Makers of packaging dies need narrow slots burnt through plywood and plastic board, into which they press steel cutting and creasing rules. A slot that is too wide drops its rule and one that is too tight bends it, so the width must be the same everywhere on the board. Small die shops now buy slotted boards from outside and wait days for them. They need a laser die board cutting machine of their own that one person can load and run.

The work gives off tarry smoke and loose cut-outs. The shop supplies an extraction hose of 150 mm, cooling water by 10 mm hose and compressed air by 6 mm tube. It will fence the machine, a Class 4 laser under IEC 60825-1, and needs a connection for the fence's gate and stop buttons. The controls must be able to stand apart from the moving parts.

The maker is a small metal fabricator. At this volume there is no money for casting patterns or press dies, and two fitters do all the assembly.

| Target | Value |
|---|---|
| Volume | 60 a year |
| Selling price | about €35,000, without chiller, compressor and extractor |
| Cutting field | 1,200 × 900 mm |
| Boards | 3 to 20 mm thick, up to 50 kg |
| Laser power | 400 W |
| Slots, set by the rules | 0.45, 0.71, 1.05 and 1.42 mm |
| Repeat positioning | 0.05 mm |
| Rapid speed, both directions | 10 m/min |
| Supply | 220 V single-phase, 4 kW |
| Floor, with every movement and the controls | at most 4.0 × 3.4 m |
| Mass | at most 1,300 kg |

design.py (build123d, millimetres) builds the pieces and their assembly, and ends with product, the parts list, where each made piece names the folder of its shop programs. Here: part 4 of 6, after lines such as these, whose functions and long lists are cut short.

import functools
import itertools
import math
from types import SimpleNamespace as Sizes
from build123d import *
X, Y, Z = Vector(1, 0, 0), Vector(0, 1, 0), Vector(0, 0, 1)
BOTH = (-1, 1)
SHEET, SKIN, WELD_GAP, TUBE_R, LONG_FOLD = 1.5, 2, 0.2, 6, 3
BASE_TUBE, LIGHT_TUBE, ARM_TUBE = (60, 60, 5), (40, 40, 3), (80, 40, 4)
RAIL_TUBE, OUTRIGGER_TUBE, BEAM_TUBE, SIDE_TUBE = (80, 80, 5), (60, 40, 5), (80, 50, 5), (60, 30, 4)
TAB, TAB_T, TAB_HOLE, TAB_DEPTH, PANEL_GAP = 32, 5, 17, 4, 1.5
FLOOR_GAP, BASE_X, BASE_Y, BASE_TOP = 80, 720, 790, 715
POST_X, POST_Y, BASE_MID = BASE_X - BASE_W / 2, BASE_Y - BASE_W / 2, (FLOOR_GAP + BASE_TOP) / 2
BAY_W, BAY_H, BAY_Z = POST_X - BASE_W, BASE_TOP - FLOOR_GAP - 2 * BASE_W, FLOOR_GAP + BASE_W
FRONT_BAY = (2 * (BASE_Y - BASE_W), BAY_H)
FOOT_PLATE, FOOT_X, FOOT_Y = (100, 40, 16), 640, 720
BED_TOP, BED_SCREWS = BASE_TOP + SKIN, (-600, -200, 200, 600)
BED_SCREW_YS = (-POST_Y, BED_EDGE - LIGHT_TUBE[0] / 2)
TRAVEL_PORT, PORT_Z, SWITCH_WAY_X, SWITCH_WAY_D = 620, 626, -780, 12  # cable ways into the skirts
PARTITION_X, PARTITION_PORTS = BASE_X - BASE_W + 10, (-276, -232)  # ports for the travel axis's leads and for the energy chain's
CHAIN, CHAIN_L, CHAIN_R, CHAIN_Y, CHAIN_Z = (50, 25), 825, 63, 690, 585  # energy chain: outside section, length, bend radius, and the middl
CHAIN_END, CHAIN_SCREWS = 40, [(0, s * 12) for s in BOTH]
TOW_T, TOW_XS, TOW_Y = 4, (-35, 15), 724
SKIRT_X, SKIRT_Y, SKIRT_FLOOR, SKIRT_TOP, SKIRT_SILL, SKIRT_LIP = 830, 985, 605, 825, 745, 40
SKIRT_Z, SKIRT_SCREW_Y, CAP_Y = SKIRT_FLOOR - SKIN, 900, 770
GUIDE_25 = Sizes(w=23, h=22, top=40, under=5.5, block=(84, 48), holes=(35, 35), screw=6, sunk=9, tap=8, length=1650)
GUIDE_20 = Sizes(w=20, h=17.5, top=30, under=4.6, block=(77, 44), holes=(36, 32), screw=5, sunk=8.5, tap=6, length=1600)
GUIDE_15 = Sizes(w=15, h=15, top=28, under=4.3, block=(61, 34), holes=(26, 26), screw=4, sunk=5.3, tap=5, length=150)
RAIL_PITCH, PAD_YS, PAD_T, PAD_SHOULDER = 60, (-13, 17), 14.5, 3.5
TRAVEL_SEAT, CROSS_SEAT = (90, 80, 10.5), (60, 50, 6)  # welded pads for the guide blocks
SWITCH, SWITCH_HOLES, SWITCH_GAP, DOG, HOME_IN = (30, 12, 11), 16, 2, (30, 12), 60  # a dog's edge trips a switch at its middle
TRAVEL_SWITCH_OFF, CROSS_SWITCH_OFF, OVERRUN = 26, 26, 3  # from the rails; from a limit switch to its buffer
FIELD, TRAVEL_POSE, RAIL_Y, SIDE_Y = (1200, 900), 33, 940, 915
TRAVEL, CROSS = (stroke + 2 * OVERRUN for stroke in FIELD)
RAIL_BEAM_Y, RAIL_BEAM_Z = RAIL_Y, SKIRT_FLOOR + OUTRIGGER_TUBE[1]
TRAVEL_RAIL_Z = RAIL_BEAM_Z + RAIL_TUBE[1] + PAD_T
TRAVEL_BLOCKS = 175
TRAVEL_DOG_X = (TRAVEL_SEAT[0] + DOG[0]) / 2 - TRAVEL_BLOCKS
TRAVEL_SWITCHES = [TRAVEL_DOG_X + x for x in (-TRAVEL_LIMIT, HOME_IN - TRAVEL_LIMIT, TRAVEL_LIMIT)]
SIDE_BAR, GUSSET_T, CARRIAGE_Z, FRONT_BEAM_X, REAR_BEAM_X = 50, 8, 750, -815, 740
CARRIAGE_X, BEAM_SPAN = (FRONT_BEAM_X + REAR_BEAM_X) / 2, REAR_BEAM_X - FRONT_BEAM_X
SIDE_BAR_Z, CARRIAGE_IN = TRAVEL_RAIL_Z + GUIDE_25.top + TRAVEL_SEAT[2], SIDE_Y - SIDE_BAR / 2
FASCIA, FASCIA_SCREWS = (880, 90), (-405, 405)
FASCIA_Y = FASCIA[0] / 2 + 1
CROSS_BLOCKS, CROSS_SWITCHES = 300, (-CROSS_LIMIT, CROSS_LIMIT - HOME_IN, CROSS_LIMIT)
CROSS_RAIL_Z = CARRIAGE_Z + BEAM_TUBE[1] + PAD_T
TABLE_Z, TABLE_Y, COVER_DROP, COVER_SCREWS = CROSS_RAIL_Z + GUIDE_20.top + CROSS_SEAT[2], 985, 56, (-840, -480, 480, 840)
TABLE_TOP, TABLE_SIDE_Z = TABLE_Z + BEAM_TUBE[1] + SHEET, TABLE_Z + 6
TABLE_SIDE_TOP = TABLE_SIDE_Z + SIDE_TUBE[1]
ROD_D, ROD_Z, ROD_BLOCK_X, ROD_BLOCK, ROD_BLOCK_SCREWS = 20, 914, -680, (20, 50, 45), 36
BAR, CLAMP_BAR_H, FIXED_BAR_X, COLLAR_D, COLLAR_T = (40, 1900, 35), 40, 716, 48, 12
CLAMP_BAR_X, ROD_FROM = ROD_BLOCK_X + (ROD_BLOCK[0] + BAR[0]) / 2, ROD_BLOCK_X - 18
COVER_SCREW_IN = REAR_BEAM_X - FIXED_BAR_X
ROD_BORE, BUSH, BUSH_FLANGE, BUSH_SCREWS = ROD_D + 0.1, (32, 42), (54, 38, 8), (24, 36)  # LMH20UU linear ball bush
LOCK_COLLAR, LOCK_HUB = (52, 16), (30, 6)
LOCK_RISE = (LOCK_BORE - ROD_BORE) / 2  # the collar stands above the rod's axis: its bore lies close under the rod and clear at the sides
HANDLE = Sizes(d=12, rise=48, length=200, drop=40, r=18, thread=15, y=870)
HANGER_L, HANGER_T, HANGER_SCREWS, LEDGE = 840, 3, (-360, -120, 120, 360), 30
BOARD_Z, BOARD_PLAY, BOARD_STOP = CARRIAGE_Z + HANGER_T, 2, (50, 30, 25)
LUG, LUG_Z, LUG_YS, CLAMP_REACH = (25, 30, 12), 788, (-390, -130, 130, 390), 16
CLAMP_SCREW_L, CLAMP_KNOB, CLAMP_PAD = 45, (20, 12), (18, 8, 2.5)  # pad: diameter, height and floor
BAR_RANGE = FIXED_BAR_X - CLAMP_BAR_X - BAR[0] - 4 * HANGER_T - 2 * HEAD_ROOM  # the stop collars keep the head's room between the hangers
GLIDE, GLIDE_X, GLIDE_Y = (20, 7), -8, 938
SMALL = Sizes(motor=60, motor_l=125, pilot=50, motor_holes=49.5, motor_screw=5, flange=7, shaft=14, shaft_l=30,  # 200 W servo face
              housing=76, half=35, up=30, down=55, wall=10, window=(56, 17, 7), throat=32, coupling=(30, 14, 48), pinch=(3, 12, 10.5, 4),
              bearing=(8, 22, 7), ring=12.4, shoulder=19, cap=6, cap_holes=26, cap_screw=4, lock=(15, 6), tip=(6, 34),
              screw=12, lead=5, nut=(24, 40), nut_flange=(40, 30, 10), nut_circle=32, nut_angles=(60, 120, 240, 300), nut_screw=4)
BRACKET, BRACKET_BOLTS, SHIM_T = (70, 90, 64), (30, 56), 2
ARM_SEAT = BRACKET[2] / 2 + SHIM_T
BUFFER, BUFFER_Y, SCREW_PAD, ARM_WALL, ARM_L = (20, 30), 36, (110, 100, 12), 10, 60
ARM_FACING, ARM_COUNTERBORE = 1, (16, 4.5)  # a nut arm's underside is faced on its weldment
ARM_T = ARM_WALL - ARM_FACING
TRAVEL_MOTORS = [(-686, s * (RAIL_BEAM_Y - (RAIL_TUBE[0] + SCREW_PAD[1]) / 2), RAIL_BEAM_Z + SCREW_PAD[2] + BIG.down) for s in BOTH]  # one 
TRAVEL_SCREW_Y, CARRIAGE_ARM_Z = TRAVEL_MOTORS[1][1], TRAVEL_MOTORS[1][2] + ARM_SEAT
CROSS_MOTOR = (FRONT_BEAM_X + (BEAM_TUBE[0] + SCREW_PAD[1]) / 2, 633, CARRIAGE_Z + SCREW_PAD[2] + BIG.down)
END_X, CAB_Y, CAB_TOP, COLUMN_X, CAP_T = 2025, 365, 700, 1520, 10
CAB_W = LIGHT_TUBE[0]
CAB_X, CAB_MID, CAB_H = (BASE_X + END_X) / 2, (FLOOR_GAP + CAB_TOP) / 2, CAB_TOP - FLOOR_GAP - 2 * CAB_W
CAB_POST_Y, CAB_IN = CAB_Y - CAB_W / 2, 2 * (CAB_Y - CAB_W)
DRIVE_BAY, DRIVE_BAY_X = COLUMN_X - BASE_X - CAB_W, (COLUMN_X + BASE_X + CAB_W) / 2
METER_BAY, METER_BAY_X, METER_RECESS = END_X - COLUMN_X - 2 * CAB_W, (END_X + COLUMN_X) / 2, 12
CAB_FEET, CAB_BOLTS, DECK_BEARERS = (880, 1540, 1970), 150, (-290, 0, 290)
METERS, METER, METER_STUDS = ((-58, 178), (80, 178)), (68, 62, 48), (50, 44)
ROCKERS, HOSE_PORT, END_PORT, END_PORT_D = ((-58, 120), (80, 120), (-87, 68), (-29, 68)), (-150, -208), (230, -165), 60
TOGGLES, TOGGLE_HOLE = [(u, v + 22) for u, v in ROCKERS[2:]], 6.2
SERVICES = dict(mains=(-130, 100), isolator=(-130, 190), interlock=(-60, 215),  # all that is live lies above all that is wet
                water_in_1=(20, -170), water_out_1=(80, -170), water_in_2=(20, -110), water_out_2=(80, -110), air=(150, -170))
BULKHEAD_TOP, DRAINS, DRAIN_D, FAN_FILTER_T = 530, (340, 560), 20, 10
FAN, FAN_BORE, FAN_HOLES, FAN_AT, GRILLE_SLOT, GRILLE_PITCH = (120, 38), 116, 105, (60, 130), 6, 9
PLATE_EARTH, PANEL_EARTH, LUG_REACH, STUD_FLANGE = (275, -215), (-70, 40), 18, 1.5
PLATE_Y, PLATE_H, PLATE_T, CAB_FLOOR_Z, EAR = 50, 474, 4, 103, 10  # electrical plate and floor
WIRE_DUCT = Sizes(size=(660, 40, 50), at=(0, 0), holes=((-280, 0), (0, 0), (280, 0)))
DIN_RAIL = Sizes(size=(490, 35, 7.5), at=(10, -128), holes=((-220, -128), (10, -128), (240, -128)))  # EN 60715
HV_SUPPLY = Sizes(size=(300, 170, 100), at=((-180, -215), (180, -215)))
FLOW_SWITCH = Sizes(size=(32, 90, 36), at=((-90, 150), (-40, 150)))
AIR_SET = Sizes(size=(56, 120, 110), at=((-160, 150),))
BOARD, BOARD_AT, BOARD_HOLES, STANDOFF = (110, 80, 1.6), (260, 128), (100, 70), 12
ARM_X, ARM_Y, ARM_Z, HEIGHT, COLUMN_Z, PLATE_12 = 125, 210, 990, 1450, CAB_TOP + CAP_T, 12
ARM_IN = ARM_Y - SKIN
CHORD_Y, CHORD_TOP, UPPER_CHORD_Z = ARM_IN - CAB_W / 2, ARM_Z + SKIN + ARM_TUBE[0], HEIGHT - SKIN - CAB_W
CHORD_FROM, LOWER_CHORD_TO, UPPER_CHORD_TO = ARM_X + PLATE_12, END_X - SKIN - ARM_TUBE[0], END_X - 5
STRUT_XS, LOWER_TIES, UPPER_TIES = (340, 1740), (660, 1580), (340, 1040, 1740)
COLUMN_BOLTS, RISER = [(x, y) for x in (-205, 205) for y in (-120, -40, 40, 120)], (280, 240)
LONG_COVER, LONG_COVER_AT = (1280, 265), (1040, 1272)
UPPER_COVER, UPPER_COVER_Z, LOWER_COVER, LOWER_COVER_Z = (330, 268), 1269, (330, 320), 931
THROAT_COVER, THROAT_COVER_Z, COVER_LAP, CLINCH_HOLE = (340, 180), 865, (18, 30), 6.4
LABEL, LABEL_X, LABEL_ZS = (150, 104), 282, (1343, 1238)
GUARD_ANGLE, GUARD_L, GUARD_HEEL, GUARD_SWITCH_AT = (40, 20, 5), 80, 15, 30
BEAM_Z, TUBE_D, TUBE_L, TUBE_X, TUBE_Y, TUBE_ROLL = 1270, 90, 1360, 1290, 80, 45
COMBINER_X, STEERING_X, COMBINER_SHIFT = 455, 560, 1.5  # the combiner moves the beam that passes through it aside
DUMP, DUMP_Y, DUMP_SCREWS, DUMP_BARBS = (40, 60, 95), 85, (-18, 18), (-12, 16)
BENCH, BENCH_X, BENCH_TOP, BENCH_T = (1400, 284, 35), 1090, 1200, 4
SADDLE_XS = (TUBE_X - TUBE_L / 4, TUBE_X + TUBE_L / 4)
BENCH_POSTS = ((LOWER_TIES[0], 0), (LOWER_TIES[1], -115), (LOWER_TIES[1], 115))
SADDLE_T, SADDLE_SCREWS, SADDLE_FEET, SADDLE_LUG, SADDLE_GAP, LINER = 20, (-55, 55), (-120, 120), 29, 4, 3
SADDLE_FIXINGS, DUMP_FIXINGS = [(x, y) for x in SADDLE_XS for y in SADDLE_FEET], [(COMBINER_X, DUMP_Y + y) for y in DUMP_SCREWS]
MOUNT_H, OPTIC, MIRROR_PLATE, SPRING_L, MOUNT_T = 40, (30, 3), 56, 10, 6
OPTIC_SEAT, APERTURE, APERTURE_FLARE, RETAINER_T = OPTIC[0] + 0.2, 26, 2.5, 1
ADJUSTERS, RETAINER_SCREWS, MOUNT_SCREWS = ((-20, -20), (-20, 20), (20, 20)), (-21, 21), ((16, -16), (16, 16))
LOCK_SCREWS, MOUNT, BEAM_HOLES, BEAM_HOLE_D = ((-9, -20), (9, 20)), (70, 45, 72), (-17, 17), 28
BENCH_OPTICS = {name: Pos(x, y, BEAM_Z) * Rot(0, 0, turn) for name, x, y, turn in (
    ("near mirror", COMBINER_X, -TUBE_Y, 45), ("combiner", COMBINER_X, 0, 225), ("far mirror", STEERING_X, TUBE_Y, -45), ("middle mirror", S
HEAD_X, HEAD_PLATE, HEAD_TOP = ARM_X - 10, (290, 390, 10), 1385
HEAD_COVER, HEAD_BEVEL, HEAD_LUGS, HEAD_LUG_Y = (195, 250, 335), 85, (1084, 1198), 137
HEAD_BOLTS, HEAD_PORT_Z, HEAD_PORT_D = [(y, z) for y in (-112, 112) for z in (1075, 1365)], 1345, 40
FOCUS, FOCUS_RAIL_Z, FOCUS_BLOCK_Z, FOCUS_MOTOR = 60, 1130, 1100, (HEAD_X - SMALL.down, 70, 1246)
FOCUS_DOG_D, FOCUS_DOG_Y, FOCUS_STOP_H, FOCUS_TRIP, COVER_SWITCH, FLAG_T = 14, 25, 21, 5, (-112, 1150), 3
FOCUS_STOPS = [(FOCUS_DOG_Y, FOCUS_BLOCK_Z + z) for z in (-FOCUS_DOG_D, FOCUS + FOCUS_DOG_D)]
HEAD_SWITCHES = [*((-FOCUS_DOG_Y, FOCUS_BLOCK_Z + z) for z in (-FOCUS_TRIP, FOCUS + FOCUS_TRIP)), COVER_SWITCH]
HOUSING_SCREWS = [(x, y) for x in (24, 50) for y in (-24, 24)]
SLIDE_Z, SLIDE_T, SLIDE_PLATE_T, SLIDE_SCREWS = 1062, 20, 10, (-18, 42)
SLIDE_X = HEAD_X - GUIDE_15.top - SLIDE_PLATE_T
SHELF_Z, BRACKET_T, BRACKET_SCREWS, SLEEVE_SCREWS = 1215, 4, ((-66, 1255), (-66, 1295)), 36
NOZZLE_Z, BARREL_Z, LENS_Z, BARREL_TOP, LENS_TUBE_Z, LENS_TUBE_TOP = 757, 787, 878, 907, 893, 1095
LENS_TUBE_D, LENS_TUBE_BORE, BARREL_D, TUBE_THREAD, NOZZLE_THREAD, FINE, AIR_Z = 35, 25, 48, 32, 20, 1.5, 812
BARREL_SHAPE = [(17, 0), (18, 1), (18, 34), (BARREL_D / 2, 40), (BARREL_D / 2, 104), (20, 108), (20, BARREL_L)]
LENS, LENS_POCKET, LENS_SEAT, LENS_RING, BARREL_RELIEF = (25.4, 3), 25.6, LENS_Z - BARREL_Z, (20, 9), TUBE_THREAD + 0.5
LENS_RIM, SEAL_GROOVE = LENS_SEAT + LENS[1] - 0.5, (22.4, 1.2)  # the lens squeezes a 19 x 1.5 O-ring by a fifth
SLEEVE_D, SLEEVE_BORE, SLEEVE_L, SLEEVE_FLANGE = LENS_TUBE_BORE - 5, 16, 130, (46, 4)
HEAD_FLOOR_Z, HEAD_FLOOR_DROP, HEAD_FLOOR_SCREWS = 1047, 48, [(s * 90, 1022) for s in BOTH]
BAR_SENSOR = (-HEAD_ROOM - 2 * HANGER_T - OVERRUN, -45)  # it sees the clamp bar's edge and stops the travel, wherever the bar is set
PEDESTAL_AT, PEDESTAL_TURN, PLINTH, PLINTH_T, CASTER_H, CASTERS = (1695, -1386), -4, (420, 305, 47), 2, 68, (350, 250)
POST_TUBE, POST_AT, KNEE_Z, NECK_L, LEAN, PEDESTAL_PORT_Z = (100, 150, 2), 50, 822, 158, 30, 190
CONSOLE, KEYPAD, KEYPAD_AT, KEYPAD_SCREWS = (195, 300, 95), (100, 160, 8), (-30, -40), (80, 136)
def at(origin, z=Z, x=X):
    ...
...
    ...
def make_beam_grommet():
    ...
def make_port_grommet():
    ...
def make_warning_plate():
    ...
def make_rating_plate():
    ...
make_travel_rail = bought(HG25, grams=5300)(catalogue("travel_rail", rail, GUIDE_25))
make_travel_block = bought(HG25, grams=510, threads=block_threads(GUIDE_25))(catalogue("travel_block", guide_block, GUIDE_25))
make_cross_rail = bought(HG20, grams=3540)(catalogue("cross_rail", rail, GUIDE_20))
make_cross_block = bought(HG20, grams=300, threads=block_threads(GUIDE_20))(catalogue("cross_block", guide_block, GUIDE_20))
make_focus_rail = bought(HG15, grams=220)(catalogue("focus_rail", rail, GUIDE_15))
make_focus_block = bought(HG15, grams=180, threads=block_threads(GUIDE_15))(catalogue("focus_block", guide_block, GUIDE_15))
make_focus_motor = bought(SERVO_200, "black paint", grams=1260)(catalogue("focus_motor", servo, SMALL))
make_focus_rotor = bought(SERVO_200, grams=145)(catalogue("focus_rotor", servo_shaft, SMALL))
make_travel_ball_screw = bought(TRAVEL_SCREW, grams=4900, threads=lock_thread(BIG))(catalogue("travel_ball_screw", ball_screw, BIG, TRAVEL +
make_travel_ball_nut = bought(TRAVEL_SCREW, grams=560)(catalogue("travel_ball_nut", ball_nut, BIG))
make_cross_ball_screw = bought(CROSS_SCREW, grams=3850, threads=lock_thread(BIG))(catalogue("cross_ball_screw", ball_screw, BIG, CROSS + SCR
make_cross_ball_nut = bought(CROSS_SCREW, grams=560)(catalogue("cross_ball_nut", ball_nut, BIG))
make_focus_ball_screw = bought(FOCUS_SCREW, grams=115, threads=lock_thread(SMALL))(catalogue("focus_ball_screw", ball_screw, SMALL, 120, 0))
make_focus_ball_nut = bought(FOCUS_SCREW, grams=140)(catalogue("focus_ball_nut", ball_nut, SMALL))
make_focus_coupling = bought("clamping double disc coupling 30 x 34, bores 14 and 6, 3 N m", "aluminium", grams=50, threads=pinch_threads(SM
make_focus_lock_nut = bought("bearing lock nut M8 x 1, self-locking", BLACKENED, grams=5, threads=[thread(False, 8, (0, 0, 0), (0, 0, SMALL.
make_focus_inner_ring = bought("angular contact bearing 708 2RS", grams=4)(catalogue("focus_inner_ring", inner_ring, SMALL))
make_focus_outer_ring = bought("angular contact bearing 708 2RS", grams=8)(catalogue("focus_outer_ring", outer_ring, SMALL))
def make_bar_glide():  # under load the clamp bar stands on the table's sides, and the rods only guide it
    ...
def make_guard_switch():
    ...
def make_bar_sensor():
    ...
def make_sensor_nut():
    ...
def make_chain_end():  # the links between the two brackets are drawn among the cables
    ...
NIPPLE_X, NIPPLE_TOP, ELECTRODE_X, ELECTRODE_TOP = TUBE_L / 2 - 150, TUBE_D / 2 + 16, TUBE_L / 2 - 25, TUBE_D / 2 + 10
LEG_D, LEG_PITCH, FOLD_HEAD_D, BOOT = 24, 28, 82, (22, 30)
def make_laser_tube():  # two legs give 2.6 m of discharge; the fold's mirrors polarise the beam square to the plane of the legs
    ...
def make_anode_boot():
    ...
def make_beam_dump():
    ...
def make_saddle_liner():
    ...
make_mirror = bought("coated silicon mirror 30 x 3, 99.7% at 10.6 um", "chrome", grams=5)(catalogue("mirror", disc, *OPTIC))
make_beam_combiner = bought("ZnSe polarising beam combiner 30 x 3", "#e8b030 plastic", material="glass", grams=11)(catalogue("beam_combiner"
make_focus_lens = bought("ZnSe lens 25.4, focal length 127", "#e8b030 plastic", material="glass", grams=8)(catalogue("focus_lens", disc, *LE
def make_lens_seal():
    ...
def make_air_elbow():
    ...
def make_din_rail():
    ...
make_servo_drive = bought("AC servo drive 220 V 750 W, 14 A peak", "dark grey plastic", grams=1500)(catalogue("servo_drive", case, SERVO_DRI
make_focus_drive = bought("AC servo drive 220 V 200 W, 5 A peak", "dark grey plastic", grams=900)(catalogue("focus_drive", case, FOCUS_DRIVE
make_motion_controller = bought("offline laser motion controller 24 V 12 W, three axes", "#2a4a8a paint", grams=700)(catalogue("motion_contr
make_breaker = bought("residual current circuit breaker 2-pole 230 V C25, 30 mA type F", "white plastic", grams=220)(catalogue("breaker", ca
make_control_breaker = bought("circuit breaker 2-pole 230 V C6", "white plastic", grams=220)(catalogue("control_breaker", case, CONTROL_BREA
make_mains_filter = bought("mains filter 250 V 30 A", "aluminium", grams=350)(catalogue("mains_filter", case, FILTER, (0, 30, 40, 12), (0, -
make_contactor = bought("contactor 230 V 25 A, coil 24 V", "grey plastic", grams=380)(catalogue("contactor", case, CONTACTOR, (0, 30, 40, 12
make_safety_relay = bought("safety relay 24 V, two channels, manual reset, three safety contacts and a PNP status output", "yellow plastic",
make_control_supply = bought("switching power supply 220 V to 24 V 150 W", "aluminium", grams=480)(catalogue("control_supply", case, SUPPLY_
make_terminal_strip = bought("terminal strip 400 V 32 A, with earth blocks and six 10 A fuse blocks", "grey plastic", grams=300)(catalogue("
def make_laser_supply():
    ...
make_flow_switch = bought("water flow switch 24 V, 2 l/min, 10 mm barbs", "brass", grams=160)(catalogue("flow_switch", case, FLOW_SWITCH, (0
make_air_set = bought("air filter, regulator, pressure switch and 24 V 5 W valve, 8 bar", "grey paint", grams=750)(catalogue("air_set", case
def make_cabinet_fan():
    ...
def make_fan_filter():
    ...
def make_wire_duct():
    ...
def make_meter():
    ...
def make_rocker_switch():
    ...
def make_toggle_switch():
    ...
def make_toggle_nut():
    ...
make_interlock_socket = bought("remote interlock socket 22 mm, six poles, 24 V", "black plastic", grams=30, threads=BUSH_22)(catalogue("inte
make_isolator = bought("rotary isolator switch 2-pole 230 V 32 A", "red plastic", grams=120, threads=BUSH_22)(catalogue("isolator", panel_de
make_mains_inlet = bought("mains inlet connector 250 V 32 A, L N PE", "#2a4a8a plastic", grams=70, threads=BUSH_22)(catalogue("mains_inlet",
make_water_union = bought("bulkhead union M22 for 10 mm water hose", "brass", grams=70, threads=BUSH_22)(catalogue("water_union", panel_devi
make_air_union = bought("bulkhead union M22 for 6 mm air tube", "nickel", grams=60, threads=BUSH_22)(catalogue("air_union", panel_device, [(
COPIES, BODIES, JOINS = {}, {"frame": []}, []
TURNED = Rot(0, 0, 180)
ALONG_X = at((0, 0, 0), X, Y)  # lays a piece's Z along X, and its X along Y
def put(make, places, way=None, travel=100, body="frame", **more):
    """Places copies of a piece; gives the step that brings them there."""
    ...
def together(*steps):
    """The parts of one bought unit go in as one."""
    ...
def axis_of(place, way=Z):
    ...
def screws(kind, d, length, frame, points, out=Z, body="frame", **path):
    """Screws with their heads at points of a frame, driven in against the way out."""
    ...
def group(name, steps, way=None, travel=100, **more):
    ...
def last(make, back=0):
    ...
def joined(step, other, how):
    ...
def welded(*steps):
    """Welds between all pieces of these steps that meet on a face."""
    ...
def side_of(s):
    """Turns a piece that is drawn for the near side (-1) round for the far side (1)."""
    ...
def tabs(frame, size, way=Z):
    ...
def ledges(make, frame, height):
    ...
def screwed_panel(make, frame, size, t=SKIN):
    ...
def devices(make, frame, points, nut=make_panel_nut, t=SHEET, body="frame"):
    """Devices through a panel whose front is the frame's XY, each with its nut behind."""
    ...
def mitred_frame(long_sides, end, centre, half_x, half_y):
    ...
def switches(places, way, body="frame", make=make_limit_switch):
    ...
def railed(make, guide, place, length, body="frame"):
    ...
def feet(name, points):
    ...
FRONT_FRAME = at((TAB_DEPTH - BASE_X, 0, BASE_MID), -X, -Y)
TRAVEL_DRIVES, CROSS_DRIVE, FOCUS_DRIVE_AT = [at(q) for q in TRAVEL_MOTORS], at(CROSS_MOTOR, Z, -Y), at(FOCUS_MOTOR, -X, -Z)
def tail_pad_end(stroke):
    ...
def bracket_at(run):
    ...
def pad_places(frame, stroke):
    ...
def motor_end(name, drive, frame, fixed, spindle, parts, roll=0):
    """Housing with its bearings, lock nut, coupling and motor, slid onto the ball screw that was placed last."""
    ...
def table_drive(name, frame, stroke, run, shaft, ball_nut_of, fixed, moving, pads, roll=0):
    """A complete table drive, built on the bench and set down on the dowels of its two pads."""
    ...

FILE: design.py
def bracket_bolts(frame, run, body):
    return screws("Button", 8, 16, frame * Pos(bracket_at(run)), on_z(ARM_SEAT + ARM_T - ARM_COUNTERBORE[1], corners(*BRACKET_BOLTS)), body=body)


TRAVEL_RUN = TRAVEL / 2 + TRAVEL_POSE
CARRIAGE_ARM_X = TRAVEL_MOTORS[0][0] + bracket_at(TRAVEL_RUN)
CARRIAGE_STUD = at((FRONT_BEAM_X + BEAM_TUBE[0] / 2 + STUD_FLANGE, 820, CARRIAGE_Z + BEAM_TUBE[1] / 2), X, Y)
BEAMS = ((FRONT_BEAM_X, -1), (REAR_BEAM_X, 1))


def travel_axis():
    block_xs = [TRAVEL_POSE + s * TRAVEL_BLOCKS for s in BOTH]
    block_screws = [q for x in block_xs for s in BOTH for q in corners(*GUIDE_25.holes, (x, s * RAIL_Y))]
    rows = (([q for q in block_screws if abs(q[1]) < RAIL_Y], SIDE_BAR_Z + SIDE_BAR, 70), ([q for q in block_screws if abs(q[1]) > RAIL_Y], SIDE_BAR_Z, 20))
    tow_foot = Pos(TRAVEL_POSE, CHAIN_Y, CHAIN_Z + CHAIN[1] / 2)
    return [
        *(step for s in BOTH for step in railed(make_travel_rail, GUIDE_25, Pos(0, s * RAIL_Y, TRAVEL_RAIL_Z), 20)),
        *switches([Pos(x, -RAIL_Y - TRAVEL_SWITCH_OFF, TRAVEL_RAIL_Z - PAD_T) for x in TRAVEL_SWITCHES], Z),
        *(joined(put(make_beam_grommet, at((SWITCH_WAY_X, -RAIL_Y - TRAVEL_SWITCH_OFF, z), -way), way, 30), "Rail beam-1", "snap") for z, way in ((RAIL_BEAM_Z, -Z), (RAIL_BEAM_Z + RAIL_TUBE[1], Z))),
        *(put(make_travel_block, [Pos(x, s * RAIL_Y, TRAVEL_RAIL_Z) for s in BOTH], X, SKIRT_X + 60 - x, "carriage") for x in block_xs),
        *(step for k, side in enumerate(("near", "far")) for step in table_drive(
            f"{side} travel", TRAVEL_DRIVES[k], TRAVEL, TRAVEL_RUN, make_travel_ball_screw, make_travel_ball_nut, "frame", "carriage", [f"Screw pad-{2 * k + n}" for n in (1, 2)], 180 * k)),
        *group("carriage", [*welded(
            put(make_carriage_side_bar, Pos(CARRIAGE_X, -SIDE_Y, SIDE_BAR_Z + SIDE_BAR / 2), body="carriage"),
            put(make_carriage_gusset, [at((x, -CARRIAGE_IN, CARRIAGE_Z), Y, -X) for x, _ in BEAMS], Y, body="carriage"),
            put(make_carriage_beam, [at((x, 0, CARRIAGE_Z + BEAM_TUBE[1] / 2), Z, Y * -s) for x, s in BEAMS], Z, body="carriage"),
            put(make_carriage_gusset, [at((x, CARRIAGE_IN, CARRIAGE_Z), -Y) for x, _ in BEAMS], Y, body="carriage"),
            put(make_carriage_side_bar, at((CARRIAGE_X, SIDE_Y, SIDE_BAR_Z + SIDE_BAR / 2), -Z), Y, body="carriage"),
            put(make_travel_seat, [Pos(x, s * RAIL_Y, SIDE_BAR_Z - TRAVEL_SEAT[2]) * side_of(s) for x in block_xs for s in BOTH], -Z, body="carriage"),
            put(make_cross_rail_pad, [at((x, 0, CROSS_RAIL_Z - PAD_T), Z, Y * -s) for x, s in BEAMS], Z, body="carriage"),
            put(make_travel_dog, Pos(TRAVEL_POSE + TRAVEL_DOG_X, -RAIL_Y - TRAVEL_SWITCH_OFF, TRAVEL_DOG_Z), -Y, body="carriage"),
            put(make_cross_screw_pad, pad_places(CROSS_DRIVE, CROSS), X, body="carriage"),
            put(make_earth_weld_stud, CARRIAGE_STUD, X, body="carriage"),
            put(make_carriage_arm, [Pos(CARRIAGE_ARM_X, s * TRAVEL_SCREW_Y, CARRIAGE_ARM_Z) * side_of(s) for s in BOTH], -Z, body="carriage"),
            put(make_tow_arm, Pos(TRAVEL_POSE, TOW_Y, CARRIAGE_ARM_Z + ARM_T), -Y, body="carriage")),
            *earth_lug(CARRIAGE_STUD, body="carriage"),
            put(make_chain_end, tow_foot * Rot(180, 0, 0), -Z, body="carriage"),
            screws("Cap", 4, 8, tow_foot, on_z(TOW_T, CHAIN_SCREWS), body="carriage")], Z, 250),
        *(put(make_wedge_washer, [Pos(*q, z) for q in row], Z, body="carriage") for row, z, _ in rows),
        *(screws("Cap", 6, length, Pos(0, 0, z + WEDGE_T), row, body="carriage") for row, z, length in rows),
        *(bracket_bolts(frame, TRAVEL_RUN, "carriage") for frame in TRAVEL_DRIVES),
        *(put(make, Pos(0, y, BED_TOP) * side_of(-y), -X, 2 * SKIRT_X) for make, y in zip((make_screw_cover, make_chain_cover), BED_SCREW_YS)),
        screws("Button", 5, 10, Pos(0, 0, BED_TOP + SHEET), [(x, y) for x in BED_SCREWS for y in BED_SCREW_YS])]


def cross_axis():
    off_rail = (GUIDE_20.length + GUIDE_20.block[0]) / 2 + 2
    guard = at((CROSS_MOTOR[0] + SCREW_PAD[1] / 2 + SHEET, CROSS_MOTOR[1] - tail_pad_end(CROSS) / 2, CARRIAGE_Z), X, Y)
    fascias = [at((x + s * BEAM_TUBE[0] / 2, k * FASCIA_Y, CARRIAGE_Z + BEAM_TUBE[1] / 2), X * s, Y * s) for x, s in BEAMS for k in BOTH]
    return [
        *(step for x, _ in BEAMS for step in railed(make_cross_rail, GUIDE_20, at((x, 0, CROSS_RAIL_Z), Z, Y), 16, "carriage")),
        *switches([at((FRONT_BEAM_X + CROSS_SWITCH_OFF, y, CROSS_RAIL_Z - PAD_T), Z, Y) for y in CROSS_SWITCHES], Z, "carriage"),
        *(put(make_cross_block, [at((x, s * CROSS_BLOCKS, CROSS_RAIL_Z), Z, Y) for x, _ in BEAMS], body="table", path=[[0, s * (off_rail - CROSS_BLOCKS), 0], [0, 0, 60]]) for s in BOTH),
        *table_drive("cross", CROSS_DRIVE, CROSS, CROSS / 2, make_cross_ball_screw, make_cross_ball_nut, "carriage", "table", ("Cross screw pad-1", "Cross screw pad-2")),
        *group("table", welded(
            put(make_table_beam, at((FRONT_BEAM_X, 0, TABLE_Z + BEAM_TUBE[1] / 2), Z, -Y), body="table"),
            put(make_table_side, [Pos(CARRIAGE_X, s * SIDE_Y, TABLE_SIDE_Z + SIDE_TUBE[1] / 2) for s in BOTH], X, body="table"),
            put(make_table_beam, at((REAR_BEAM_X, 0, TABLE_Z + BEAM_TUBE[1] / 2), Z, Y), X, body="table"),
            put(make_cross_seat, [at((x, s * CROSS_BLOCKS, TABLE_Z - CROSS_SEAT[2]), Z, Y) for x, _ in BEAMS for s in BOTH], -Z, body="table"),
            put(make_cross_dog, at((FRONT_BEAM_X + CROSS_SWITCH_OFF, 0, CROSS_DOG_Z), Z, Y), -Z, body="table"),
            put(make_table_arm, CROSS_DRIVE * Pos(bracket_at(CROSS / 2), 0, ARM_SEAT), X, body="table")), Z),
        {**screws("Cap", 5, 16, Pos(0, 0, TABLE_Z + BEAM_TUBE[2]), [q for x, _ in BEAMS for s in BOTH for q in corners(*GUIDE_20.holes[::-1], (x, s * CROSS_BLOCKS))], body="table"), "travel": 70},
        bracket_bolts(CROSS_DRIVE, CROSS / 2, "table"),
        put(make_cross_screw_guard, guard, X, 120, "carriage"),
        screws("Button", 4, 8, guard, guard_screws(), body="carriage"),
        *(put(make_carriage_fascia, frame, axis_of(frame), 40, "carriage") for frame in fascias),
        *(screws("Button", 5, 8, frame, [(x, 0, SHEET) for x in FASCIA_SCREWS], body="carriage") for frame in fascias),
        put(make_beam_cover, [at((x, 0, TABLE_TOP - SHEET), Z, Y * s) for x, s in BEAMS], Z, body="table"),
        screws("Button", 5, 8, Pos(FRONT_BEAM_X + COVER_SCREW_IN, 0, TABLE_TOP), [(0, y) for y in COVER_SCREWS], body="table")]


def board_clamp(name, make, frame, way, body, stops=()):
    """A hanger with its four clamp screws, each set for a 1 mm board."""
    def at_lugs(z):
        return [frame * Pos(BAR[0] / 2 + 2 * HANGER_T + CLAMP_REACH, y, z - frame.position.Z) for y in LUG_YS]
    steps = welded(put(make, frame, body=body), put(make_clamp_lug, at_lugs(LUG_Z), axis_of(frame, X), body=body), *(put(make_board_stop, place, X, body=body) for place in stops))
    spindles = put(make_clamp_screw, at_lugs(BOARD_Z + 1 + CLAMP_PAD[2] + CLAMP_SCREW_L), Z, 200, body)
    pads = put(make_clamp_pad, at_lugs(BOARD_Z + 1), axis_of(frame, X), 40, body)
    JOINS.extend([spindle, pad, "snap"] for spindle, pad in zip(spindles["put"], pads["put"]))
    return [*group(name, [*steps, pads, spindles], way, 220), screws("Button", 6, 16, frame, [(0, y, HANGER_T if way == Z else 0) for y in HANGER_SCREWS], way, body)]


def board_clamps():
    def on_rods(x):
        return [at((x, s * SIDE_Y, ROD_Z), X, Z) for s in BOTH]
    lock_x, underside = CLAMP_BAR_X + BAR[0] / 2 + BUSH_FLANGE[2], ROD_Z - CLAMP_BAR_H / 2
    stop_x = lock_x + LOCK_COLLAR[1] + LOCK_HUB[1] + BAR_RANGE
    handle = Pos(CLAMP_BAR_X, HANDLE.y, underside + CLAMP_BAR_H)
    board_stops = [at((FIXED_BAR_X - BAR[0] / 2, s * (FIELD[1] / 2 + BOARD_PLAY + HANGER_T), BOARD_Z + BOARD_STOP[2] / 2), -X, Z * -s) for s in BOTH]
    return [
        put(make_fixed_bar, Pos(FIXED_BAR_X, 0, TABLE_TOP), Z, body="table"),
        screws("Button", 5, 45, Pos(FIXED_BAR_X, 0, TABLE_TOP + BAR[2]), [(0, y) for y in COVER_SCREWS], body="table"),
        *group("clamp bar", [
            put(make_clamp_bar, Pos(CLAMP_BAR_X, 0, ROD_Z), body="clamp bar"),
            *group("handle", [put(make_bar_handle, handle, body="clamp bar"), put(make_handle_nut, handle, -Z, 30, "clamp bar")], Z),
            put(make_rod_bush, on_rods(CLAMP_BAR_X + BAR[0] / 2), X, body="clamp bar"),
            # Each collar's four screws are tightened last, with its thumb screw nipped and a 0.05 foil under the rod
            put(make_lock_collar, [place * Pos(LOCK_RISE) for place in on_rods(lock_x)], X, body="clamp bar"),
            *(screws("Cap", 5, 35, place, corners(*BUSH_SCREWS), body="clamp bar") for place in on_rods(lock_x + LOCK_COLLAR[1])),
            *board_clamp("sliding clamp", make_sliding_hanger, Pos(CLAMP_BAR_X, 0, underside - HANGER_T), -Z, "clamp bar"),
            put(make_bar_glide, [Pos(CLAMP_BAR_X + GLIDE_X, s * GLIDE_Y, underside) for s in BOTH], -Z, body="clamp bar"),
            put(make_clamp_rod, [Pos(ROD_FROM, s * SIDE_Y, ROD_Z) for s in BOTH], X, 150, "table"),
            put(make_thumb_screw, [Pos(lock_x + LOCK_COLLAR[1] / 2, s * SIDE_Y, ROD_Z + ROD_D / 2 + THUMB_L) for s in BOTH], Z, body="clamp bar"),
            put(make_stop_collar, on_rods(stop_x), X, body="table"),
            screws("Set", 6, 12, Pos(stop_x + COLLAR_T / 2, 0, ROD_Z + ROD_D / 2 + 12), [(0, s * SIDE_Y) for s in BOTH], body="table"),
            put(make_rod_block, [Pos(ROD_BLOCK_X, s * SIDE_Y, TABLE_SIDE_TOP) for s in BOTH], -X, body="table")], Z, 220),
        screws("Cap", 8, 55, Pos(FIXED_BAR_X + BAR[0] / 2, 0, ROD_Z), [(0, s * SIDE_Y) for s in BOTH], X, "table"),
        screws("Cap", 4, 50, Pos(ROD_BLOCK_X, 0, TABLE_SIDE_TOP + ROD_BLOCK[2]), [(0, s * SIDE_Y + k * ROD_BLOCK_SCREWS / 2) for s in BOTH for k in BOTH], body="table"),
        *board_clamp("fixed clamp", make_fixed_hanger, Pos(FIXED_BAR_X, 0, TABLE_TOP + BAR[2]) * TURNED, Z, "table", board_stops)]


LOUVRE_FRAMES = [at((DRIVE_BAY_X, s * (CAB_Y - TAB_DEPTH), CAB_MID), Y * s, X * -s) for s in BOTH]
DECK_FRAME, END_FRAME = Pos(DRIVE_BAY_X, 0, CAB_TOP - TAB_DEPTH), at((END_X - TAB_DEPTH, 0, CAB_MID), X, Y)
SERVICE_FRAME, METER_FRAME = at((METER_BAY_X, CAB_Y - TAB_DEPTH, CAB_MID), Y, -X), at((METER_BAY_X, METER_RECESS - CAB_Y, CAB_MID), -Y)
PLATE_FRAME = at((DRIVE_BAY_X, PLATE_Y + PLATE_T, CAB_MID), -Y)
PLATE_FACE, SUPPLY_FLOOR, SERVICE_FLOOR = PLATE_FRAME * Pos(0, 0, PLATE_T), Pos(DRIVE_BAY_X, 0, CAB_FLOOR_Z), Pos(METER_BAY_X, 0, CAB_FLOOR_Z)

PLATE_STUD, PANEL_STUD = PLATE_FACE * Pos(*PLATE_EARTH), SERVICE_FRAME * Pos(*PANEL_EARTH) * Rot(180, 0, 0)
BASE_STUD, CABINET_STUD, COLUMN_STUD = (place * Pos(0, 0, STUD_FLANGE) for place in (Pos(POST_X, 0, BAY_Z), SERVICE_FLOOR * Pos(60, -20), Pos(METER_BAY_X, -165, COLUMN_Z + PLATE_12)))
FAN_FRAME = SERVICE_FRAME * Pos(*FAN_AT) * Rot(180, 0, 0)


def cabinet_frame():
    low, high, half = FLOOR_GAP + CAB_W / 2, CAB_TOP - CAB_W / 2, (END_X - BASE_X - CAB_W) / 2
    front, middle, rear = CAB_X - half, COLUMN_X + CAB_W / 2, CAB_X + half
    return welded(
        *mitred_frame([make_near_cabinet_sill, make_far_cabinet_sill], make_cabinet_end_rail, Vector(CAB_X, 0, low), half, CAB_POST_Y),
        put(make_cabinet_cross_member, at((middle, 0, low), Z, Y), Z),
        put(make_foot_plate, [Pos(x, s * CAB_POST_Y, FLOOR_GAP - FOOT_PLATE[2]) for x in CAB_FEET for s in BOTH], -Z),
        put(make_supply_floor, SUPPLY_FLOOR, Z),
        put(make_service_floor, SERVICE_FLOOR, Z),
        put(make_cabinet_front_post, [Pos(front, s * CAB_POST_Y, CAB_MID) for s in BOTH], Z),
        put(make_cabinet_post, [*(Pos(x, s * CAB_POST_Y, CAB_MID) for x in (middle, rear) for s in BOTH), *(Pos(x, PLATE_Y + 15, CAB_MID) for x in (front, middle))], Z),
        put(make_bulkhead, Pos(COLUMN_X + CAB_W, 0, CAB_FLOOR_Z) * ALONG_X, Z, CAB_H),
        *mitred_frame([make_cabinet_header] * 2, make_cabinet_end_rail, Vector(CAB_X, 0, high), half, CAB_POST_Y),
        put(make_cabinet_cross_member, at((middle, 0, high), Z, Y), Z),
        put(make_meter_panel, METER_FRAME * Rot(0, 180, 0), -Y),
        tabs(PLATE_FRAME, (DRIVE_BAY, PLATE_H)),
        *(tabs(frame, (DRIVE_BAY, CAB_H)) for frame in LOUVRE_FRAMES),
        tabs(DECK_FRAME, (DRIVE_BAY, CAB_IN)),
        tabs(END_FRAME, (CAB_IN, CAB_H)),
        tabs(SERVICE_FRAME, (METER_BAY, CAB_H)),
        *(ledges(make_bay_ledge, frame, CAB_H) for frame in LOUVRE_FRAMES),
        ledges(make_end_ledge, END_FRAME, CAB_H),
        ledges(make_service_ledge, SERVICE_FRAME, CAB_H),
        put(make_cabinet_cross_member, [DECK_FRAME * at((x, 0, -CAB_W / 2), Z, Y) for x in DECK_BEARERS], Z),
        put(make_earth_weld_stud, CABINET_STUD, Z, CAB_TOP),
        put(make_cabinet_cap, Pos(METER_BAY_X, 0, CAB_TOP), Z))


def units(frame, path, *kinds):
    return [*(put(make, [frame * Pos(*q) for q in unit.at], path=path) for make, unit in kinds),
            put(screw("Cap", 4, 6), [frame * Pos(*q, 2) for q in ear_holes(*(unit for _, unit in kinds))], path=path)]


def earth_lug(face, *way_out, body="frame"):
    path = [list(axis_of(face) * 120), *map(list, way_out)]
    return [put(make, face * Pos(0, 0, z), body=body, path=path) for make, z in ((make_toothed_washer, 0), (make_earth_lug, 0.6), (make_earth_nut, 1.6))]


def earth_point(face, t, sheet):
    return [joined(put(make_earth_stud, face * Pos(0, 0, -t), axis_of(face, -Z), 20), sheet, "press"), *earth_lug(face)]


def cabinet():
    plate_makes = (make_servo_drive, make_focus_drive, make_motion_controller, make_mains_filter, make_control_supply)
    rail_makes = (make_breaker, make_control_breaker, make_contactor, make_safety_relay, make_terminal_strip)
    board_holes, service_face = corners(*BOARD_HOLES, BOARD_AT), SERVICE_FRAME * Pos(0, 0, SKIN)
    return [
        joined(put(make_cable_grommet, [Pos(PARTITION_X, y, PORT_Z) * ALONG_X for y in PARTITION_PORTS], X), "Partition-1", "snap"),
        *group("cabinet", [*cabinet_frame(), *feet("cabinet", [(x, s * CAB_POST_Y) for x in CAB_FEET for s in BOTH])], X, 200),
        *earth_lug(BASE_STUD, X * 200, Y * -500),
        *earth_lug(CABINET_STUD, X * 300),
        *group("electrical plate", [
            put(make_electrical_plate, PLATE_FRAME),
            joined(put(make_standoff, [PLATE_FRAME * Pos(*q) for q in board_holes], Y), "Electrical plate-1", "press"),
            put(make_wire_duct, PLATE_FACE, -Y),
            put(make_din_rail, PLATE_FACE * Pos(*DIN_RAIL.at), -Y),
            screws("Cap", 4, 6, PLATE_FACE, on_z(2, WIRE_DUCT.holes) + on_z(1, DIN_RAIL.holes)),
            *(joined(put(make, [PLATE_FACE * Pos(*q) for q in unit.at], -Y), "Din rail-1", "snap") for make, unit in zip(rail_makes, RAIL_UNITS)),
            *earth_point(PLATE_STUD, PLATE_T, "Electrical plate-1"),
            put(make_interface_board, PLATE_FRAME * Pos(*BOARD_AT, STANDOFF), -Y),
            screws("Cap", 3, 6, PLATE_FRAME, on_z(STANDOFF + BOARD[2], board_holes)),
            *units(PLATE_FACE, [[0, -200, 0]], *zip(plate_makes, PLATE_UNITS))], -Y, 450),
        screws("Button", 5, 10, PLATE_FACE, corner_holes((DRIVE_BAY, PLATE_H))),
        *units(SUPPLY_FLOOR, [[0, 0, 130], [0, -400, 0]], (make_laser_supply, HV_SUPPLY)),
        *units(SERVICE_FLOOR, [[0, 0, 140], [0, 400, 0]], (make_flow_switch, FLOW_SWITCH), (make_air_set, AIR_SET)),
        put(make_meter, [METER_FRAME * Pos(*q) for q in METERS], -Y),
        put(make_meter_nut, [METER_FRAME * Pos(*q, -SHEET) * Rot(180, 0, 0) for c in METERS for q in corners(*METER_STUDS, c)], Y, 50),
        joined(put(make_rocker_switch, [METER_FRAME * Pos(*q) for q in ROCKERS], -Y), "Meter panel-1", "snap"),
        put(make_toggle_switch, [METER_FRAME * Pos(*q, -SHEET) for q in TOGGLES], Y, 50),
        put(make_toggle_nut, [METER_FRAME * Pos(*q) for q in TOGGLES], -Y, 30),
        *devices(make_hose_gland, METER_FRAME, [HOSE_PORT], make_gland_nut),
        *group("service panel", [
            put(make_service_panel, SERVICE_FRAME),
            *earth_point(PANEL_STUD, SKIN, "Service panel-1"),
            *devices(make_mains_inlet, service_face, [SERVICES["mains"]], t=SKIN),
            *devices(make_isolator, service_face, [SERVICES["isolator"]], t=SKIN),
            *devices(make_interlock_socket, service_face, [SERVICES["interlock"]], t=SKIN),
            *devices(make_water_union, service_face, [q for name, q in SERVICES.items() if name.startswith("water")], t=SKIN),
            *devices(make_air_union, service_face, [SERVICES["air"]], t=SKIN),
            put(make_cabinet_fan, FAN_FRAME, -Y),
            put(make_fan_filter, service_face * Pos(*FAN_AT), Y),
            screws("Cap", 4, 55, FAN_FRAME, on_z(-SKIN - FAN_FILTER_T, corners(FAN_HOLES, FAN_HOLES)), -Z),
            put(make_fan_nut, [FAN_FRAME * Pos(*q, FAN[1]) for q in corners(FAN_HOLES, FAN_HOLES)], -Y)], Y),
        screws("Button", 5, 8, service_face, corner_holes((METER_BAY, CAB_H))),
        *(screws("Cap", 10, 25, Pos(BASE_X + LIGHT_TUBE[2], s * CAB_POST_Y, BASE_MID), [(0, 0, k * CAB_BOLTS) for k in BOTH], X, path=[[70, 0, 0], [0, 100 * s, 0]]) for s in BOTH),
        put(make_frame_nut, [at((BASE_X - BASE_TUBE[2], *q), -X, Y) for q in corners(2 * CAB_POST_Y, 2 * CAB_BOLTS, (0, BASE_MID))], path=[[-150, 0, 0], [0, 0, BASE_TOP]]),
        *screwed_panel(make_deck_plate, DECK_FRAME, (DRIVE_BAY, CAB_IN))]


ARM_COVERS = (
    (make_long_cover, LONG_COVER, at((LONG_COVER_AT[0], -ARM_Y, LONG_COVER_AT[1]), -Y), "Arm side skin-1"),
    (make_long_cover, LONG_COVER, at((LONG_COVER_AT[0], ARM_Y, LONG_COVER_AT[1]), Y, -X), "Arm side skin-2"),
    (make_upper_rear_cover, UPPER_COVER, at((END_X, 0, UPPER_COVER_Z), X, Y), "Arm top skin-1"),
    (make_lower_rear_cover, LOWER_COVER, at((END_X, 0, LOWER_COVER_Z), X, Y), "Arm top skin-1"),
    (make_throat_cover, THROAT_COVER, at((COLUMN_X, 0, THROAT_COVER_Z), -X, -Y), "Arm belly skin-1"))
# The three covers over beams and anodes each have a guard switch at the top of their opening
GUARD_BRACKETS = {skin: frame * Pos(0, size[1] / 2 - COVER_LAP[1] + GUARD_HEEL, -SKIN - GUARD_ANGLE[1]) * TURNED for _, size, frame, skin in ARM_COVERS[:3]}
GUARD_SWITCHES = [bracket * Pos(0, GUARD_SWITCH_AT, GUARD_ANGLE[2]) for bracket in GUARD_BRACKETS.values()]
TUBES = [Pos(TUBE_X, s * TUBE_Y, BEAM_Z) * Rot(s * TUBE_ROLL, 0, 0) for s in BOTH]  # rolled 90 degrees apart: the combiner reflects the near beam (s) and passes the far one (p)


def arm():
    foot_top = COLUMN_Z + PLATE_12
    def pair(x, z, turn=Location()):
        return [Pos(x, s * CHORD_Y, z) * turn for s in BOTH]
    shell = welded(
        put(make_column_foot, Pos(METER_BAY_X, 0, COLUMN_Z)),
        put(make_earth_weld_stud, COLUMN_STUD, Z),
        put(make_column_front_post, pair(COLUMN_X + SKIN + ARM_TUBE[0] / 2, foot_top), Z),
        put(make_column_rear_post, pair(LOWER_CHORD_TO + ARM_TUBE[0] / 2, foot_top), Z),
        put(make_lower_chord, pair((CHORD_FROM + LOWER_CHORD_TO) / 2, CHORD_TOP - ARM_TUBE[0] / 2, Rot(90, 0, 0)), Z, 450),
        put(make_arm_tie, [at((x, 0, CHORD_TOP - CAB_W / 2), Z, Y) for x in LOWER_TIES], Z),
        put(make_bench_post, [Pos(*q, CHORD_TOP) for q in BENCH_POSTS], Z),
        put(make_arm_strut, [place for x in STRUT_XS for place in pair(x, CHORD_TOP)], Z),
        put(make_upper_chord, pair((CHORD_FROM + UPPER_CHORD_TO) / 2, UPPER_CHORD_Z + CAB_W / 2), Z),
        put(make_arm_tie, [at((x, 0, UPPER_CHORD_Z + CAB_W / 2), Z, Y) for x in UPPER_TIES], Z),
        put(make_nose_plate, Pos(ARM_X, 0, BEAM_Z) * ALONG_X, -X),
        put(make_arm_belly_skin, Pos(COLUMN_X, 0, ARM_Z), -X - Z),
        put(make_arm_top_skin, Pos(END_X, 0, HEIGHT), X + Z),
        *(put(make_arm_side_skin, at((LONG_COVER_AT[0], y, LONG_COVER_AT[1]), -Y), Y * s) for s, y in ((-1, -ARM_IN), (1, ARM_Y))))
    steps = []
    for step in shell:  # each skin gets its clinch nuts and guard bracket before it is welded on
        nuts = [joined(put(make_clinch_nut, [frame * Pos(*q, -SKIN) * Rot(180, 0, 0) for q in corner_holes(size)], axis_of(frame, -Z), 10), skin, "press")
                for _, size, frame, skin in ARM_COVERS if skin in step["put"]]
        brackets = [joined(put(make_guard_bracket, place, axis_of(place, -Z), 30), skin, "weld") for skin, place in GUARD_BRACKETS.items() if skin in step["put"]]
        steps += group(step["put"][0].lower(), [{"put": step["put"]}, *nuts, *brackets], step["from"]) if nuts else [step]
    return [*group("arm", steps, Z), *earth_lug(COLUMN_STUD, Y * 100, X * 300),
            *(step for place in GUARD_SWITCHES for step in switches([place], axis_of(place), make=make_guard_switch)),
            screws("Cap", 10, 25, Pos(METER_BAY_X, 0, foot_top), COLUMN_BOLTS, path=[[0, 0, 150], [END_X - COLUMN_X, 0, 0]])]


def mirror_mount(name, frame, optic, way):
    """Three screws draw the mirror plate towards its frame against three springs; two more bear on its back and lock it."""
    face, out = frame * ALONG_X, axis_of(frame, X)
    return group(name, [
        put(make_mirror_plate, face),
        put(optic, face, out, 20),
        put(make_mirror_retainer, face, out, 20),
        screws("Cap", 3, 6, face, [(0, v, RETAINER_T) for v in RETAINER_SCREWS]),
        put(make_mirror_spring, [face * Pos(*q, -MOUNT_T - SPRING_L) for q in ADJUSTERS], -out, 20),
        put(make_mirror_frame, frame, -out, 60),
        screws("Cap", 4, 20, face, on_z(MOUNT_BACK, ADJUSTERS) + on_z(-MOUNT_T - 20, LOCK_SCREWS), -Z)], way)


def optical_bench():
    underside = Pos(0, 0, BENCH_TOP - BENCH_T)
    steps = [put(make_optical_bed, Pos(BENCH_X, 0, BENCH_TOP)), put(make_tube_saddle, [at((x, 0, BEAM_Z), X, Y) for x in SADDLE_XS], Z),
             screws("Cap", 6, 20, underside, SADDLE_FIXINGS, -Z)]
    for name, frame in BENCH_OPTICS.items():
        steps += [put(make_mirror_riser, frame * Pos(0, 0, -MOUNT_H), Z), *mirror_mount(name, frame, make_beam_combiner if name == "combiner" else make_mirror, Z),
                  screws("Cap", 4, 40, frame, on_z(MOUNT_T - MOUNT_H, MOUNT_SCREWS))]
    steps += [put(make_beam_dump, Pos(COMBINER_X, DUMP_Y, BENCH_TOP), Z), screws("Cap", 6, 16, underside, DUMP_FIXINGS, -Z)]
    for k, place in enumerate(TUBES):
        y = place.position.Y
        steps += [*group(f"tube {k + 1}", [
            put(make_laser_tube, place),
            joined(put(make_saddle_liner, [Pos(x, y, BEAM_Z) for x in SADDLE_XS], in_place="wound"), last(make_laser_tube), "glue"),
            joined(put(make_anode_boot, place * Pos(ELECTRODE_X, 0, FOLD_HEAD_D / 2), axis_of(place), 30), last(make_laser_tube), "press")], Z, 150),
            put(make_saddle_cap, [at((x, y, BEAM_Z), X, Y) for x in SADDLE_XS], Z),
            screws("Cap", 5, 45, Pos(0, y, BEAM_Z + SADDLE_LUG), [(x, v) for x in SADDLE_XS for v in SADDLE_SCREWS])]
        JOINS.extend([f"Saddle liner-{2 * k + n}", f"Saddle cap-{2 * k + n}", "clamp"] for n in (1, 2))
    return [*group("optical bench", steps, path=[[0, 0, 10], [END_X - ARM_X, 0, 0]]), screws("Cap", 6, 16, Pos(0, 0, BENCH_TOP), BENCH_POSTS, path=[[0, 0, 18], [0, -400, 0]])]


def head():
    def upright_on_plate(y, z):
        return at((HEAD_X, y, z), -X, Z)
    plate, slide = Pos(HEAD_X, 0, BEAM_Z) * ALONG_X, Pos(SLIDE_X, 0, FOCUS_BLOCK_Z) * ALONG_X
    nut_place = at((*FOCUS_MOTOR[:2], SLIDE_Z + SLIDE_T + SMALL.nut_flange[2]), Y, -Z)
    parts = (make_focus_ball_screw, make_focus_housing, make_focus_inner_ring, make_focus_outer_ring, make_focus_bearing_cap, make_focus_lock_nut, make_focus_coupling, make_focus_motor, make_focus_rotor)
    return [
        *group("head", [
            put(make_head_plate, plate),
            *railed(make_focus_rail, GUIDE_15, upright_on_plate(0, FOCUS_RAIL_Z), 16),
            put(make_focus_block, upright_on_plate(0, FOCUS_BLOCK_Z), -Z, 150, "lens slide"),
            put(make_focus_stop, [upright_on_plate(*q) for q in FOCUS_STOPS], -X),
            screws("Cap", 6, 30, Pos(HEAD_X - FOCUS_STOP_H), on_x(0, FOCUS_STOPS), -X),
            *switches([upright_on_plate(*q) for q in HEAD_SWITCHES[:2]], -X),
            *switches([upright_on_plate(*COVER_SWITCH)], -X, make=make_guard_switch),
            *group("focus drive", [
                put(make_focus_arm, Pos(0, 0, SLIDE_Z), body="lens slide"),
                put(make_focus_slide_plate, slide, X, body="lens slide"),
                screws("Sunk", 5, 20, Pos(SLIDE_X + SLIDE_PLATE_T, 0, SLIDE_Z + SLIDE_T / 2), [(0, y) for y in SLIDE_SCREWS], X, "lens slide"),
                put(make_focus_dog, [slide * Pos(s * FOCUS_DOG_Y, 0, SLIDE_PLATE_T) for s in BOTH], X, body="lens slide"),
                screws("Cap", 6, 20, slide, [(s * FOCUS_DOG_Y, 0) for s in BOTH], -Z, "lens slide"),
                together(put(make_focus_ball_screw, FOCUS_DRIVE_AT, Z, body="focus spindle"), put(make_focus_ball_nut, nut_place, body="lens slide")),
                screws("Cap", 4, 20, nut_place, on_x(0, nut_holes(SMALL)), -X, "lens slide"),
                *motor_end("focus", SMALL, FOCUS_DRIVE_AT, "frame", "focus spindle", parts)], -X),
            screws("Sunk", 6, 20, FOCUS_DRIVE_AT, on_z(-SMALL.down - HEAD_PLATE[2], HOUSING_SCREWS), -Z),
            screws("Cap", 4, 14, slide, corners(*GUIDE_15.holes), -Z, "lens slide"),
            *group("bend mirror", [
                put(make_mirror_bracket, Pos(0, 0, BEAM_Z)),
                put(make_beam_sleeve, Pos(0, 0, SHELF_Z), Z, 240),
                screws("Cap", 4, 8, Pos(0, 0, SHELF_Z + SLEEVE_FLANGE[1]), [(s * SLEEVE_SCREWS / 2, 0) for s in BOTH]),
                *mirror_mount("head mirror", HEAD_MIRROR, make_mirror, Y),
                screws("Cap", 4, 10, HEAD_MIRROR, on_z(MOUNT_T - MOUNT_H, MOUNT_SCREWS))], -X, 150),
            screws("Cap", 6, 12, Pos(HEAD_X - BRACKET_T), on_x(0, BRACKET_SCREWS), -X),
            *group("head floor", [
                put(make_head_floor, Pos(0, 0, HEAD_FLOOR_Z)),
                *devices(make_bar_sensor, Pos(0, 0, HEAD_FLOOR_Z + SHEET), [BAR_SENSOR], make_sensor_nut)], -Z),
            screws("Button", 5, 10, Pos(HEAD_X - SHEET), on_x(0, HEAD_FLOOR_SCREWS), -X),
            *group("lens tube", [
                put(make_lens_barrel, Pos(0, 0, BARREL_Z), body="lens slide"),
                put(make_lens_seal, Pos(0, 0, LENS_Z - SEAL_GROOVE[1] / 2), Z, body="lens slide"),
                put(make_focus_lens, Pos(0, 0, LENS_Z + LENS[1]), Z, body="lens slide"),
                put(make_lens_ring, Pos(0, 0, LENS_Z + LENS[1]), Z, body="lens slide"),
                put(make_nozzle, Pos(0, 0, NOZZLE_Z), -Z, body="lens slide"),
                put(make_air_elbow, at((0, BARREL_SHAPE[1][0], AIR_Z), Y, Z), Y, body="lens slide"),
                *group("tube and ring", [put(make_lens_tube, Pos(0, 0, LENS_TUBE_Z), body="lens slide"), put(make_barrel_lock_ring, Pos(0, 0, BARREL_TOP), -Z, body="lens slide")], Z)], -Z, 120),
            *(screws("Set", 6, 10, Pos(0, 0, SLIDE_Z + SLIDE_T / 2), [way * (LENS_TUBE_D / 2 + 10)], way, "lens slide") for way in (-X, -Y))], -X),
        screws("Cap", 8, 20, Pos(HEAD_X), on_x(0, HEAD_BOLTS), -X),
        joined(put(make_head_grommet, Pos(HEAD_X, 0, HEAD_PORT_Z) * ALONG_X, -X, 200), "Nose plate-1", "snap"),
        *group("head cover", welded(
            put(make_head_cover, Pos(HEAD_X - HEAD_COVER[0], 0, HEAD_TOP - HEAD_COVER[2]) * ALONG_X),
            put(make_cover_flag, upright_on_plate(SHEET - HEAD_COVER[1] / 2, COVER_SWITCH[1]) * Pos(0, 0, SWITCH[2] + SWITCH_GAP), X),
            *(put(make_cover_lug, [at((HEAD_X, s * HEAD_COVER[1] / 2, z), -X, Z * s) for z in HEAD_LUGS], Y * s) for s in BOTH)), -X, 220),
        put(make_cover_knob, [upright_on_plate(s * HEAD_LUG_Y, z) * Pos(0, 0, 3) for z in HEAD_LUGS for s in BOTH], -X, 200)]

def covers():
    steps = [*screwed_panel(make_front_panel, FRONT_FRAME, FRONT_BAY),
             joined(put(make_cable_grommet, [FRONT_FRAME * Pos(s * TRAVEL_PORT, PORT_Z - BASE_MID) for s in BOTH], -X), "Front panel-1", "snap")]
    for s in BOTH:
        places = [at((end * (SKIRT_X - SHEET - TAB_T / 2), s * y, z), X * (s * i * j), Y * (s * i)) * Pos(0, 0, TAB_T / 2) for end in BOTH for y, z, i, j in SKIRT_TABS]
        steps += group(f"skirt side {s + 2}", welded(put(make_side_skirt, Pos(0, s * SKIRT_Y, SKIRT_Z) * side_of(s)), put(make_skirt_tab, places[:3], -X), put(make_skirt_tab, places[3:5], X),
                                                    put(make_skirt_stay, Pos(SKIRT_X - SHEET - STAY[1], s * CAP_HOLES[3][0], SKIRT_FLOOR) * ALONG_X, X)), Y * s, 250)
        steps.append(screws("Button", 5, 8, Pos(0, s * SKIRT_SCREW_Y, SKIRT_Z), [(x, k * 45) for x in (-POST_X, 0, POST_X) for k in BOTH], -Z))
    steps += [put(make_front_skirt, Pos(-SKIRT_X, 0, SKIRT_Z) * ALONG_X, -X, 150),
              put(make_near_skirt_cap, at((SKIRT_X, -CAP_Y, SKIRT_Z), -X, -Y), X, 150),
              put(make_far_skirt_cap, at((SKIRT_X, CAP_Y, SKIRT_Z), -X, -Y), X, 150),
              *(screws("Button", 5, 8, Pos(end * SKIRT_X, 0, SKIRT_Z), [(0, s * y, z) for y, z in points for s in BOTH], X * end) for end, points in zip(BOTH, (SKIRT_HOLES, CAP_HOLES))),
              *screwed_panel(make_end_panel, END_FRAME, (CAB_IN, CAB_H)),
              joined(put(make_port_grommet, END_FRAME * Pos(*END_PORT), X), "End panel-1", "snap")]
    for frame in LOUVRE_FRAMES:
        steps += screwed_panel(make_louvred_panel, frame, (DRIVE_BAY, CAB_H))
    for make, size, frame, _ in ARM_COVERS:
        steps += screwed_panel(make, frame, size, SHEET)
    for make, z in zip((make_warning_plate, make_rating_plate), LABEL_ZS):
        steps.append(joined(put(make, at((LABEL_X, -ARM_Y, z), -Y), -Y), "Arm side skin-1", "glue"))
    return steps


PEDESTAL = Pos(*PEDESTAL_AT) * Rot(0, 0, PEDESTAL_TURN)
NECK = PEDESTAL * Pos(POST_AT, 0, KNEE_Z) * Rot(0, -LEAN, 0)
CONSOLE_FACE = NECK * Pos(0, 0, NECK_L + CONSOLE[2])
PEDESTAL_PORT = PEDESTAL * at((POST_AT, POST_TUBE[1] / 2, PEDESTAL_PORT_Z), Y)
